Synthesis laboratories filter batches of slurry under vacuum and want the filtrate to fall straight into the plain round-bottom flask they will use next. These flasks have no vacuum connection. The laboratories need a 350 mL glass vacuum filter funnel that fits the flask and has its own side connection for a vacuum hose.

Users build a fresh filter bed for each batch from a plug of glass wool or cotton, topped with filter aid, and throw it away afterwards. Nothing from one batch may stay behind for the next. Apart from the filter bed, the sample, often in acetone, dichloromethane or acid, may touch only glass: no joint grease, rubber or adhesive. Filtrate must not be drawn into the hose. The hose goes on and comes off by hand and holds without a clamp.

The maker is a laboratory glassware works. Skilled glassworkers' hours are scarce, and there is little money for tooling that serves only this product.

| Item | Target or limit |
|---|---|
| Output | 2,000 a year |
| Works cost | €30 at most |
| Charge | 350 mL, with at least 20 mm of freeboard |
| Height (oven shelf) | 210 mm at most |
| Plan size (drying rack), hose off | Within a 105 mm circle |
| Empty mass | 250 g at most |
| Pressure | Full vacuum, 1 bar difference |
| Temperature | −20 to 180 °C, and autoclaving at 121 °C |
| Point where filtrate drips off | At least 5 mm below the flask joint |
| Hose loads at the connection | 45 N along it; 20 N sideways for a moment |
| Flask socket | Standard taper 24/40: 24.0 mm at the wide end, 40 mm long, 1 in 10 on the diameter |
| Vacuum hose | Thick-walled rubber, 8 mm bore, up to 20 mm outside |

# The design

**What the brief asks of the glass**

The funnel has two jobs that pull against each other. Air must leave the flask through the same neck by which liquid enters it, and the two must not mix. The load cases are:

- Full vacuum in the neck, with the atmosphere outside it and above the filter plug.
- A hose pulling 45 N along its connection, or 20 N across it.
- Heat to 180 °C, and solvents that rule out seals and glue.

Heights below run from the point where the filtrate drips off.

**Keeping filtrate and air apart**

1. *One body, with a tube inside its neck.* Liquid runs down a central drip tube, and air rises in the ring around it to a sidearm. With a plain open neck, filtrate would run down the wall past the vacuum port and leave at the edge of the greased joint. A separate vacuum adapter under a jointed cup would also work, but it adds a second cone and socket to grind. With a second 24/40 joint above the air space, the same cup reaches about 79 + 40 + 107 = 226 mm, over the limit.

2. *A fused ring seal closes the air space at the top.* A rubber or glued seal would touch the sample and would not stand the solvents. Cup foot, neck and drip tube meet in one closed circle of glass, so the drip tube is the only way from cup to flask.

3. *No filter plate.* A sintered plate holds fines from batch to batch and costs another seal. The drip tube's top is a flare instead, narrowing from about 11 mm to a 5 mm bore over 10 mm. It wedges the user's plug, which can be pushed out from below.

**A cup between the shelf and the rack**

4. *Tube of 88 mm with a 2.5 mm wall.* The bore of 83 mm gives 54 cm² of area. The cup holds about 502 mL to the brim, so a 350 mL charge leaves (502 − 350) / 5.4 = 28.1 mm of freeboard. A 70 mm tube with the same wall has 33 cm². It needs 105 mm of depth for the charge and 20 mm of freeboard above a throat at 88 mm, which reaches 213 mm before the round bottom takes its share. A 100 mm tube with the same flared rim would be 106 mm across, too wide for the rack.

5. *The wall stays thin because the cup carries no vacuum.* It has the atmosphere on both sides. A 3.5 mm wall would add about 50 g and take the funnel from 234 g to about 284 g, over the limit.

6. *Round bottom, draining floor.* The outside corner is R34, and the floor falls at 12 degrees to a throat 17 to 18 mm wide. The ring seal's top falls at 20 degrees to the flare, so no ledge holds liquid. The rim is flared and beaded to 94 mm. The floor is 5 mm thick at the cup's root, blended R4 into the neck outside, and thins to 2.5 mm where the wall turns upright. At 2.5 mm throughout, a 30 N push on the rim of a seated funnel may give 25 MPa at the root. Bending stress falls with the square of the thickness, so 5 mm leaves about 25 / 4 = 6 MPa. The thicker floor costs lathe time and about 30 g.

**The joint and what passes through it**

7. *A hollow ground cone, 24.0 to 20.0 mm over 40 mm.* Its half angle is atan(0.05) = 2.9 degrees, shallow enough to stay wedged. Full vacuum adds 0.1 MPa × π/4 × 24² = 45 N of seating force. The neck above is 22 mm, so the cone stands 1 mm proud on each side and the grinding wheel can run out.

8. *Bore of the cone 18.2 mm, narrowing to 16 mm.* The drip tube goes in through this bore, and its flare is 15.1 mm across. That leaves 0.45 mm a side at the mouth. The wall at the narrow end is 2 mm.

9. *Drip tube 8 mm outside, 5 mm bore.* At the cone's mouth it leaves a 4 mm gap all round. This ring has 150 mm² of area against 14 mm² at the sidearm's tip, so it does not throttle the pump.

10. *The tip hangs 8.5 mm below the cone and is cut at 36 degrees.* Liquid gathers at one point and drops from there. Even the high side of the slant is about 3 mm below the cone, clear of the grease.

**A hose connection that is not a lever**

11. *Four rolled barbs, 10.4 to 9.2 mm across the crests.* That is 1.3 to 1.15 times the hose bore, so each crest stretches the rubber. The steep backs resist a pull. Crests and roots are rounded.

12. *Short, and tucked under the cup.* The sidearm ends 45.5 mm from the axis, inside the rim's radius of 47 mm. Its axis is at 66 mm, 17.5 mm above the cone. A 20 mm hose stretched over the barbs then passes about 9 mm below the cup.

13. *Thick at the root.* The arm is 12 mm with a 2.2 mm wall where it joins the neck, blended R4 outside and R6.2 inside. The weakest section is behind the largest barb, about 9.5 mm outside and 5.3 mm inside, 21.4 mm from the end. A sideways 20 N gives 428 N mm / 76 mm³ = 5.6 MPa there, before the notch of the barb root is counted.

**Vacuum on neck and ring seal**

14. *Neck 22 mm with a 2.2 mm wall.* Hoop stress is 0.1 × 11 / 2.2 = 0.5 MPa, in compression.

15. *Seam 15.1 mm across and 1.9 mm wide.* If the plug blocks completely, the load is 0.1 × π/4 × 15.1² = 18 N. Spread over the seam, that is 0.2 MPa of shear. The roof of the air space is rounded R1.2 to avoid a sharp inside corner.

**Glass, and how it is worked**

16. *Borosilicate glass 3.3 throughout.* It expands 3.3 millionths a kelvin. Soda-lime glass expands about 9, so the same temperature difference would strain it nearly three times as much. One glass everywhere also lets the seals cool without a mismatch.

17. *Drawn tube on the glass lathe, no moulds.* A moulded cup would need its own tooling at 2,000 a year and would still leave every seal to be made in the flame. The cost aim therefore favours four tube blanks, one anneal and one ground face.

**Making list**

| Blank | Stock | Work | What it asks of the shape |
|---|---|---|---|
| Cup | Tube 88 × 2.5 | Bottom drawn down on a graphite former, its root gathered to 5 mm; rim flared and beaded | Round about one axis, large radii |
| Neck and cone | Tube 22 × 2.2 | One end gathered and tooled to the taper | 0.3 mm a side left for grinding |
| Sidearm | Tube 12 × 2.2 | Drawn to a taper; barbs rolled hot over a pin | Rounded crests, open bore |
| Drip tube | Tube 8 × 1.5 | One end flared with a reamer; tip cut and fire-polished | Flare passes the cone's bore |

Cup, neck and sidearm become one piece, the funnel. Nothing is bought in but tube. Flask, hose, grease and plug are the user's.

**Assembly list**

1. Form and wash the four blanks.
2. Fuse the neck to the cup's foot.
3. Blow a hole in the neck, fuse the sidearm over it and work the seal smooth.
4. With the glass still hot, pass the drip tube up through the cone on a centring holder. Fuse the ring seal all round.
5. Remove the holder and anneal the whole at 560 °C.
6. Grind the cone to Ra 1 µm or finer, 24.00 to 24.15 mm at the wide end.
7. Gauge the cone, inspect for strain in polarised light, and leak-test with the drip tube plugged.

**Check against the brief**

| Target | Verdict |
|---|---|
| 2,000 a year | To be tested: lathe hours are confirmed on a first batch |
| €30 | Not costed; stock tube, no moulds, no filter plate, one ground face and one anneal serve it, but tube, lathe hours and grinding have yet to be priced before release |
| 350 mL, 20 mm freeboard | Met, about 28 mm; a filter bed of up to 40 mL still leaves 20 mm |
| Height 210 mm | Met, 190 mm |
| 105 mm circle | Met, 94 mm at the rim; the sidearm lies inside it |
| 250 g | Not shown for every piece: about 234 g as drawn, but a cup wall 0.3 mm over uses up the 16 g to spare. The tube's wall tolerance must be agreed within that before release |
| Full vacuum | To be tested; stress is low by the sums above |
| −20 to 180 °C, autoclave | To be tested at the seals, which depend on the anneal; the glass itself withstands the whole range |
| Drip point 5 mm below joint | Met, 8.5 mm below the cone; a cone 0.15 mm over sits 1.5 mm higher in the socket, which leaves 7 mm. The high side of the slanted opening is only about 3 mm below the cone |
| Hose 45 N along | To be tested: 45 N / 49 mm² = 0.9 MPa behind the largest barb, but the pull also bends the neck's wall at the side seal |
| Hose 20 N sideways | To be tested; with the notch, an estimated 8 MPa |
| 24/40 socket | Met by size; each cone is gauged |
| 8 mm hose, no clamp | To be tested; the crests suit the bore, but the grip is unproven |
| Only glass touches the sample; no filtrate into the hose | To be tested: the ring seal closes the air space, and the sidearm's axis is 66 mm above the drip point, but solvent that boils under vacuum can splash onto the grease or into the hose. Vapour still goes to the pump. Before release for acetone and dichloromethane, the buyer must confirm that the laboratories have a regulator in the vacuum line to keep the flask above the solvent's boiling pressure, about 0.5 bar absolute for dichloromethane at 20 °C; it slows filtering |
| Nothing left from the last batch | To be tested; there is no filter plate, and the floor drains |

**Weak spots**

- Glass bears about 7 MPa for good, so 20 N sideways is allowed only briefly. The hose needs support that keeps its lasting drag under 16 N.
- The cup is a long lever on a narrow neck. A 30 N push on the rim of a seated funnel may give 6 MPa at the cup's root, an estimate still to be tested. Just above the joint, the neck takes 30 N × 140 mm / 617 mm³ = 7 MPa, before the notches of the shoulder and the side seal are counted. A tight joint is twisted free by the neck, never rocked by the cup. Before any funnel is released, the cup's root and the neck must be proved in a push test.
- A hose that has stuck to the barbs is cut off, not forced.
- Hydrofluoric acid, hot phosphoric acid and hot strong alkali attack the glass.

design.py (build123d, millimetres) builds the pieces and their assembly, and ends with product, the parts list, where each made piece names the folder of its shop programs. Its other words: joins: how the copies of a body hold; order: each copy with the way it comes from, and how far; stands: false if it is held, hung or bolted down; carries: the load of its use; yearly: how many are made in a year; spec: the ratings, loads, sizes and flows of such a product.

FILE: design.py
"""Glass vacuum filter funnel, 350 mL, without filter plate: a drip tube is ring-sealed into the body, and both are annealed as one."""
from math import cos, radians, tan

from build123d import *


HEIGHT = 190  # all heights run from the drip point

# Cup
CUP_D = 88
CUP_WALL = 2.5
BOWL_R = 34
FLOOR_H = 83  # underside of the bowl, at the neck
FLOOR_ANGLE = 12
FLOOR_WALL = 5  # gathered thicker at the cup's root; it thins toward the upright wall
FLOOR_BLEND = 4  # outside, where the floor meets the neck
THROAT_D = 18
THROAT_R = 3
RIM_D = 94
BEAD_H = 3.2
BEAD_R = 1.8
BEAD_ROOT = 5  # below the top
MOUTH_R = 3.5

# Neck, with the standard taper 24/40 (ASTM E676): 1 in 10 on the diameter
CONE_H = 8.5  # its narrow end
CONE_D = 24  # up to 0.15 over; ground to Ra 1 or finer
CONE_L = 40
CONE_TAPER = 0.1
CONE_BORE = 18.2  # at the wide end
CONE_MOUTH = 16  # bore at the narrow end
NECK_D = 22
NECK_WALL = 2.2
SHOULDER_H = 1.2
SHOULDER_R = 2.2
BORE_STEP_H = 2
TAPER_R = 12  # where a straight tube runs into a taper

# Drip tube
DRIP_D = 8
DRIP_WALL = 1.5
FLARE_H = 70  # where it starts to widen
FLARE_ANGLE = 16
TIP_ANGLE = 36
TIP_MELT = 0.5  # what the flame takes off the cut point
EDGE_R = 0.5  # fire-polished tube ends

# Ring seal: the flare rolls outward, at its own wall, to where the neck meets the foot of the cup
ROOF_H = 79  # top of the gas passage
ROOF_R = 1.2
LIP_H = 80.2  # where the flare's bore turns outward
LIP_ANGLE = 20  # it drains toward the drip tube
SEAL_BLEND = 2.2
SEAM_D = 15.1  # rim of the flare, where it is fused to the foot of the cup
SEAM_TOP_D = 14  # the seam lies about square to the wall

# Sidearm, for vacuum hose of 8 bore; its lengths run from the funnel's axis
ARM_H = 66
ARM_D = 12
ARM_WALL = 2.2
ARM_BLEND = 4  # side seal: as wide below the arm as above it
ARM_ROOT_L = 9  # where it starts, within the neck's wall
ARM_TAPER_L = 16.5  # where it starts to narrow
ARM_L = 45.5
STEM_D = 9.3  # behind the barbs
STEM_BORE = 5.2
TIP_BORE = 4.2
HOSE_L = 24  # how far the hose goes on: past the last barb
BARBS = 4
BARB_D = 10.4  # the largest crest
BARB_STEP = 0.4  # each barb is so much smaller across
BARB_PITCH = 5
BARB_BACK = 1
CREST_R = 0.4
ROOT_R = 2.2

cup_r, neck_r, drip_r, arm_r = CUP_D / 2, NECK_D / 2, DRIP_D / 2, ARM_D / 2
bore_r, foot_r = neck_r - NECK_WALL, neck_r - CUP_WALL
cone_top = CONE_H + CONE_L
barb_l = BARBS * BARB_PITCH
heel_z = DRIP_D * tan(radians(TIP_ANGLE)) - TIP_MELT


def floor_h(r, wall=0):
    """Height of the bowl's floor at a radius: outside, or a wall further in."""
    return FLOOR_H + (r - neck_r) * tan(radians(FLOOR_ANGLE)) + wall / cos(radians(FLOOR_ANGLE))


def flare_r(h, wall=0):
    """Radius of the drip tube's flare at a height: outside, or a wall further in."""
    return drip_r - wall + (h - FLARE_H) * tan(radians(FLARE_ANGLE))


def lip_h(r):
    """Height of the ring seal's upper face at a radius."""
    return LIP_H + (r - lip_r) * tan(radians(LIP_ANGLE))


# Profiles: radius, place along the axis, and the radius that rounds the corner
lip_r = flare_r(LIP_H, DRIP_WALL)
SEAM = [(SEAM_D / 2, ROOF_H), (SEAM_TOP_D / 2, lip_h(SEAM_TOP_D / 2))]
CUP_OUTER = [
    (neck_r, FLOOR_H, FLOOR_BLEND),
    (cup_r, floor_h(cup_r), BOWL_R),
    (cup_r, HEIGHT - BEAD_ROOT, BEAD_R),
    (RIM_D / 2, HEIGHT - BEAD_H, BEAD_R),
    (RIM_D / 2, HEIGHT, BEAD_R),
]
CUP_INNER = [
    (foot_r, lip_h(foot_r), SEAL_BLEND),
    (THROAT_D / 2, floor_h(THROAT_D / 2, FLOOR_WALL), THROAT_R),
    (cup_r - CUP_WALL, floor_h(cup_r - CUP_WALL, FLOOR_WALL), BOWL_R - CUP_WALL),
    (cup_r - CUP_WALL, HEIGHT, MOUTH_R),
]
CONE = [((CONE_D - CONE_L * CONE_TAPER) / 2, CONE_H, EDGE_R), (CONE_D / 2, cone_top)]
SHOULDER = [(neck_r, cone_top + SHOULDER_H, SHOULDER_R)]
NECK_INNER = [
    (CONE_MOUTH / 2, CONE_H, EDGE_R),
    (CONE_BORE / 2, cone_top, SHOULDER_R),
    (bore_r, cone_top + BORE_STEP_H, TAPER_R),
    (bore_r, ROOF_H, ROOF_R),
]
DRIP_OUTER = [(drip_r, -TIP_MELT), (drip_r, FLARE_H, TAPER_R), (flare_r(ROOF_H), ROOF_H, ROOF_R)]
DRIP_INNER = [(drip_r - DRIP_WALL, -TIP_MELT), (drip_r - DRIP_WALL, FLARE_H, TAPER_R), (lip_r, LIP_H, ROOF_R + DRIP_WALL)]
ARM_OUTER = [(arm_r, ARM_ROOT_L), (arm_r, ARM_TAPER_L, TAPER_R)]
for k in range(BARBS):
    step, crest = k * BARB_STEP / 2, ARM_L - barb_l + k * BARB_PITCH
    ARM_OUTER += [(STEM_D / 2 - step, crest - BARB_BACK, ROOT_R), (BARB_D / 2 - step, crest, CREST_R)]
ARM_OUTER += [(STEM_D / 2 - BARBS * BARB_STEP / 2, ARM_L)]
ARM_INNER = [
    (arm_r - ARM_WALL, (drip_r + bore_r) / 2),
    (arm_r - ARM_WALL, ARM_TAPER_L, TAPER_R),
    (STEM_BORE / 2, ARM_L - barb_l - BARB_BACK, TAPER_R),
    (TIP_BORE / 2, ARM_L),
]


def closed(profile):
    """A profile, led to the axis at both ends."""
    return [(0, profile[0][1]), *profile, (0, profile[-1][1])]


def half_section(corners, plane):
    """The face inside a profile, with its corners rounded."""
    with BuildSketch(plane) as half:
        Polygon(*[corner[:2] for corner in corners], align=None)
        for r, z, radius in (corner for corner in corners if len(corner) == 3):
            fillet(half.vertices().sort_by_distance((r, z, 0))[0], radius)
    return half.sketch


def make_funnel():
    outside = CONE + SHOULDER + CUP_OUTER
    inside = NECK_INNER + SEAM + CUP_INNER
    arm_axis = Axis((0, 0, ARM_H), (1, 0, 0))
    arm_plane = Plane((0, 0, ARM_H), x_dir=(0, 0, 1), z_dir=(0, 1, 0))
    with BuildPart() as funnel:
        # Cone, neck and cup, drawn in where the ring seal lies
        revolve(half_section(outside + inside[::-1], Plane.XZ), Axis.Z)
        # Sidearm, blended into the neck outside and inside at an even wall
        revolve(half_section(closed(ARM_OUTER), arm_plane), arm_axis)
        fillet(funnel.edges(Select.LAST).filter_by(GeomType.BSPLINE), ARM_BLEND)
        revolve(half_section(closed(ARM_INNER), arm_plane), arm_axis, mode=Mode.SUBTRACT)
        fillet(funnel.edges(Select.LAST).filter_by(GeomType.BSPLINE), ARM_BLEND + ARM_WALL)
        fillet(funnel.faces().sort_by(Axis.X)[-1].edges(), EDGE_R)
    return funnel.part


def make_drip_tube():
    with BuildPart() as drip_tube:
        # Shank and flare
        revolve(half_section(DRIP_OUTER + SEAM + DRIP_INNER[::-1], Plane.XZ), Axis.Z)
        # Slanted, fire-polished tip
        with BuildSketch(Plane.XZ):
            Polygon((-drip_r, -TIP_MELT), (drip_r, -TIP_MELT), (drip_r, heel_z), align=None)
        extrude(amount=DRIP_D, both=True, mode=Mode.SUBTRACT)
        fillet(drip_tube.edges().filter_by(GeomType.ELLIPSE), EDGE_R)
    return drip_tube.part


if __name__ == "__main__":
    assembly = Compound(children=[
        Location((0, 0, 0)) * make_funnel(),  # Funnel-1
        Location((0, 0, 0)) * make_drip_tube(),  # Drip tube-1
    ])

GLASS = "borosilicate glass 3.3"
TEMPERATURES = [-20, 180]  # from cold filtration to dry-heat sterilising
neck_grip = [0, -neck_r, ARM_H - ARM_D]
cup_grip = [0, -cup_r, HEIGHT - cup_r]
arm_tip = [ARM_L, 0, ARM_H]

product = {
    "name": "Glass vacuum filter funnel, 350 mL, 24/40",
    "yearly": 2000,
    "pieces": {
        "Funnel": {"folder": "funnel", "material": GLASS, "finish": "clear"},  # all clear, though grinding leaves the cone matt
        "Drip tube": {"folder": "drip_tube", "material": GLASS, "finish": "clear"},
    },
    "joins": [["Drip tube-1", "Funnel-1", "weld"]],  # ring seal: fused all round in the flame, then annealed with the whole at 560 C
    "order": [
        {"put": ["Funnel-1"]},
        {"put": ["Drip tube-1"], "from": [0, 0, -1], "travel": FLOOR_H},  # up through the cone, on a holder that centres it
    ],
    "stands": False,  # its cone is held in the socket of a clamped flask
    "carries": [{"on": ["Funnel-1"], "newtons": 5}],  # 350 mL of slurry
    "spec": {
        "size": [RIM_D, RIM_D, HEIGHT],
        "grams": 234,
        "mates": [["Funnel-1", "NS 24/40 cone"]],
        "wetted": ["Funnel-1", "Drip tube-1"],
        "meets": ["water", "ethanol", "acetone", "dichloromethane", "acid", "bleach", "autoclave"],  # not hydrofluoric or hot phosphoric acid
        "range_c": TEMPERATURES,
        "celsius": TEMPERATURES,
        "bar": -1,
        "loads": [
            {"in": "Funnel-1", "bar": -1},
            {"on": "Drip tube-1", "newtons": 18, "way": [0, 0, -1], "at": [lip_r, 0, LIP_H]},  # full vacuum on the plugged flare
            {"on": "Funnel-1", "newtons": 45, "way": [1, 0, 0], "at": arm_tip},  # the hose is pulled off
            {"on": "Funnel-1", "newtons": 20, "way": [0, 0, -1], "at": arm_tip},  # the hose drags sideways
        ],
        "flows": [
            {"of": "water", "bar": 0, "in": [0, 0, HEIGHT - 5], "out": [0, 0, heel_z], "bore": 4.5},
            {"of": "air", "bar": -1, "in": [(drip_r + CONE_MOUTH / 2) / 2, 0, CONE_H + 2], "out": [ARM_L - 2, 0, ARM_H], "bore": 3},
        ],
        # Hose and plug are the user's own: one hand moves them, and the other holds the funnel
        "acts": [
            {"act": "hose on barb", "mate": "vacuum hose 8 bore", "from": 0, "to": HOSE_L, "hold": "Funnel-1", "at": arm_tip, "by": ["rubber hose stretched over four barbs"],
             "curve": [[0, 0], [5, 10], [6, 8], [10, 17], [11, 14], [15, 24], [16, 21], [20, 30], [21, 27], [HOSE_L, 33]], "source": "estimated"},
            {"act": "lift", "mate": "bench", "from": 0, "to": 100, "grip": "Funnel-1", "at": cup_grip, "by": ["weight"],
             "curve": [[0, 2.3], [100, 2.3]], "source": "worked"},
            {"act": "ground joint", "mate": "NS 24/40 socket", "from": 0, "to": cone_top, "grip": "Funnel-1", "at": neck_grip, "by": ["taper", "grease"],
             "curve": [[0, -2.3], [cone_top - 1, -2.3], [cone_top - 0.2, 1], [cone_top, 8]], "source": "estimated"},
            {"act": "twist to spread the grease", "mate": "NS 24/40 socket", "from": 0, "to": 90, "grip": "Funnel-1", "at": neck_grip, "by": ["grease"],
             "curve": [[0, 0], [5, 100], [90, 150]], "source": "worked"},
            {"act": "set filter plug with a rod", "mate": "glass wool plug", "from": 0, "to": 8, "hold": "Funnel-1", "at": [0, 0, LIP_H], "by": ["wool squeezed in the flare"],
             "curve": [[0, 0], [4, 0.5], [8, 2]], "source": "estimated"},
            {"act": "twist free", "mate": "NS 24/40 socket", "from": 0, "to": 30, "grip": "Funnel-1", "at": neck_grip, "by": ["taper", "grease"],
             "curve": [[0, 0], [2, 500], [6, 150], [30, 100]], "source": "worked"},
            {"act": "ground joint out", "mate": "NS 24/40 socket", "from": cone_top, "to": 0, "grip": "Funnel-1", "at": neck_grip, "by": ["taper", "grease"],
             "curve": [[cone_top, 10], [cone_top - 0.5, 4], [cone_top - 2, 2.3], [0, 2.3]], "source": "estimated"},
            {"act": "hose off barb", "mate": "vacuum hose 8 bore", "from": HOSE_L, "to": 0, "hold": "Funnel-1", "at": arm_tip, "by": ["rubber hose behind four barbs"],
             "curve": [[HOSE_L, 0], [HOSE_L - 1, 45], [20, 40], [15, 32], [10, 22], [5, 12], [0, 0]], "source": "estimated"},
        ],
    },
}
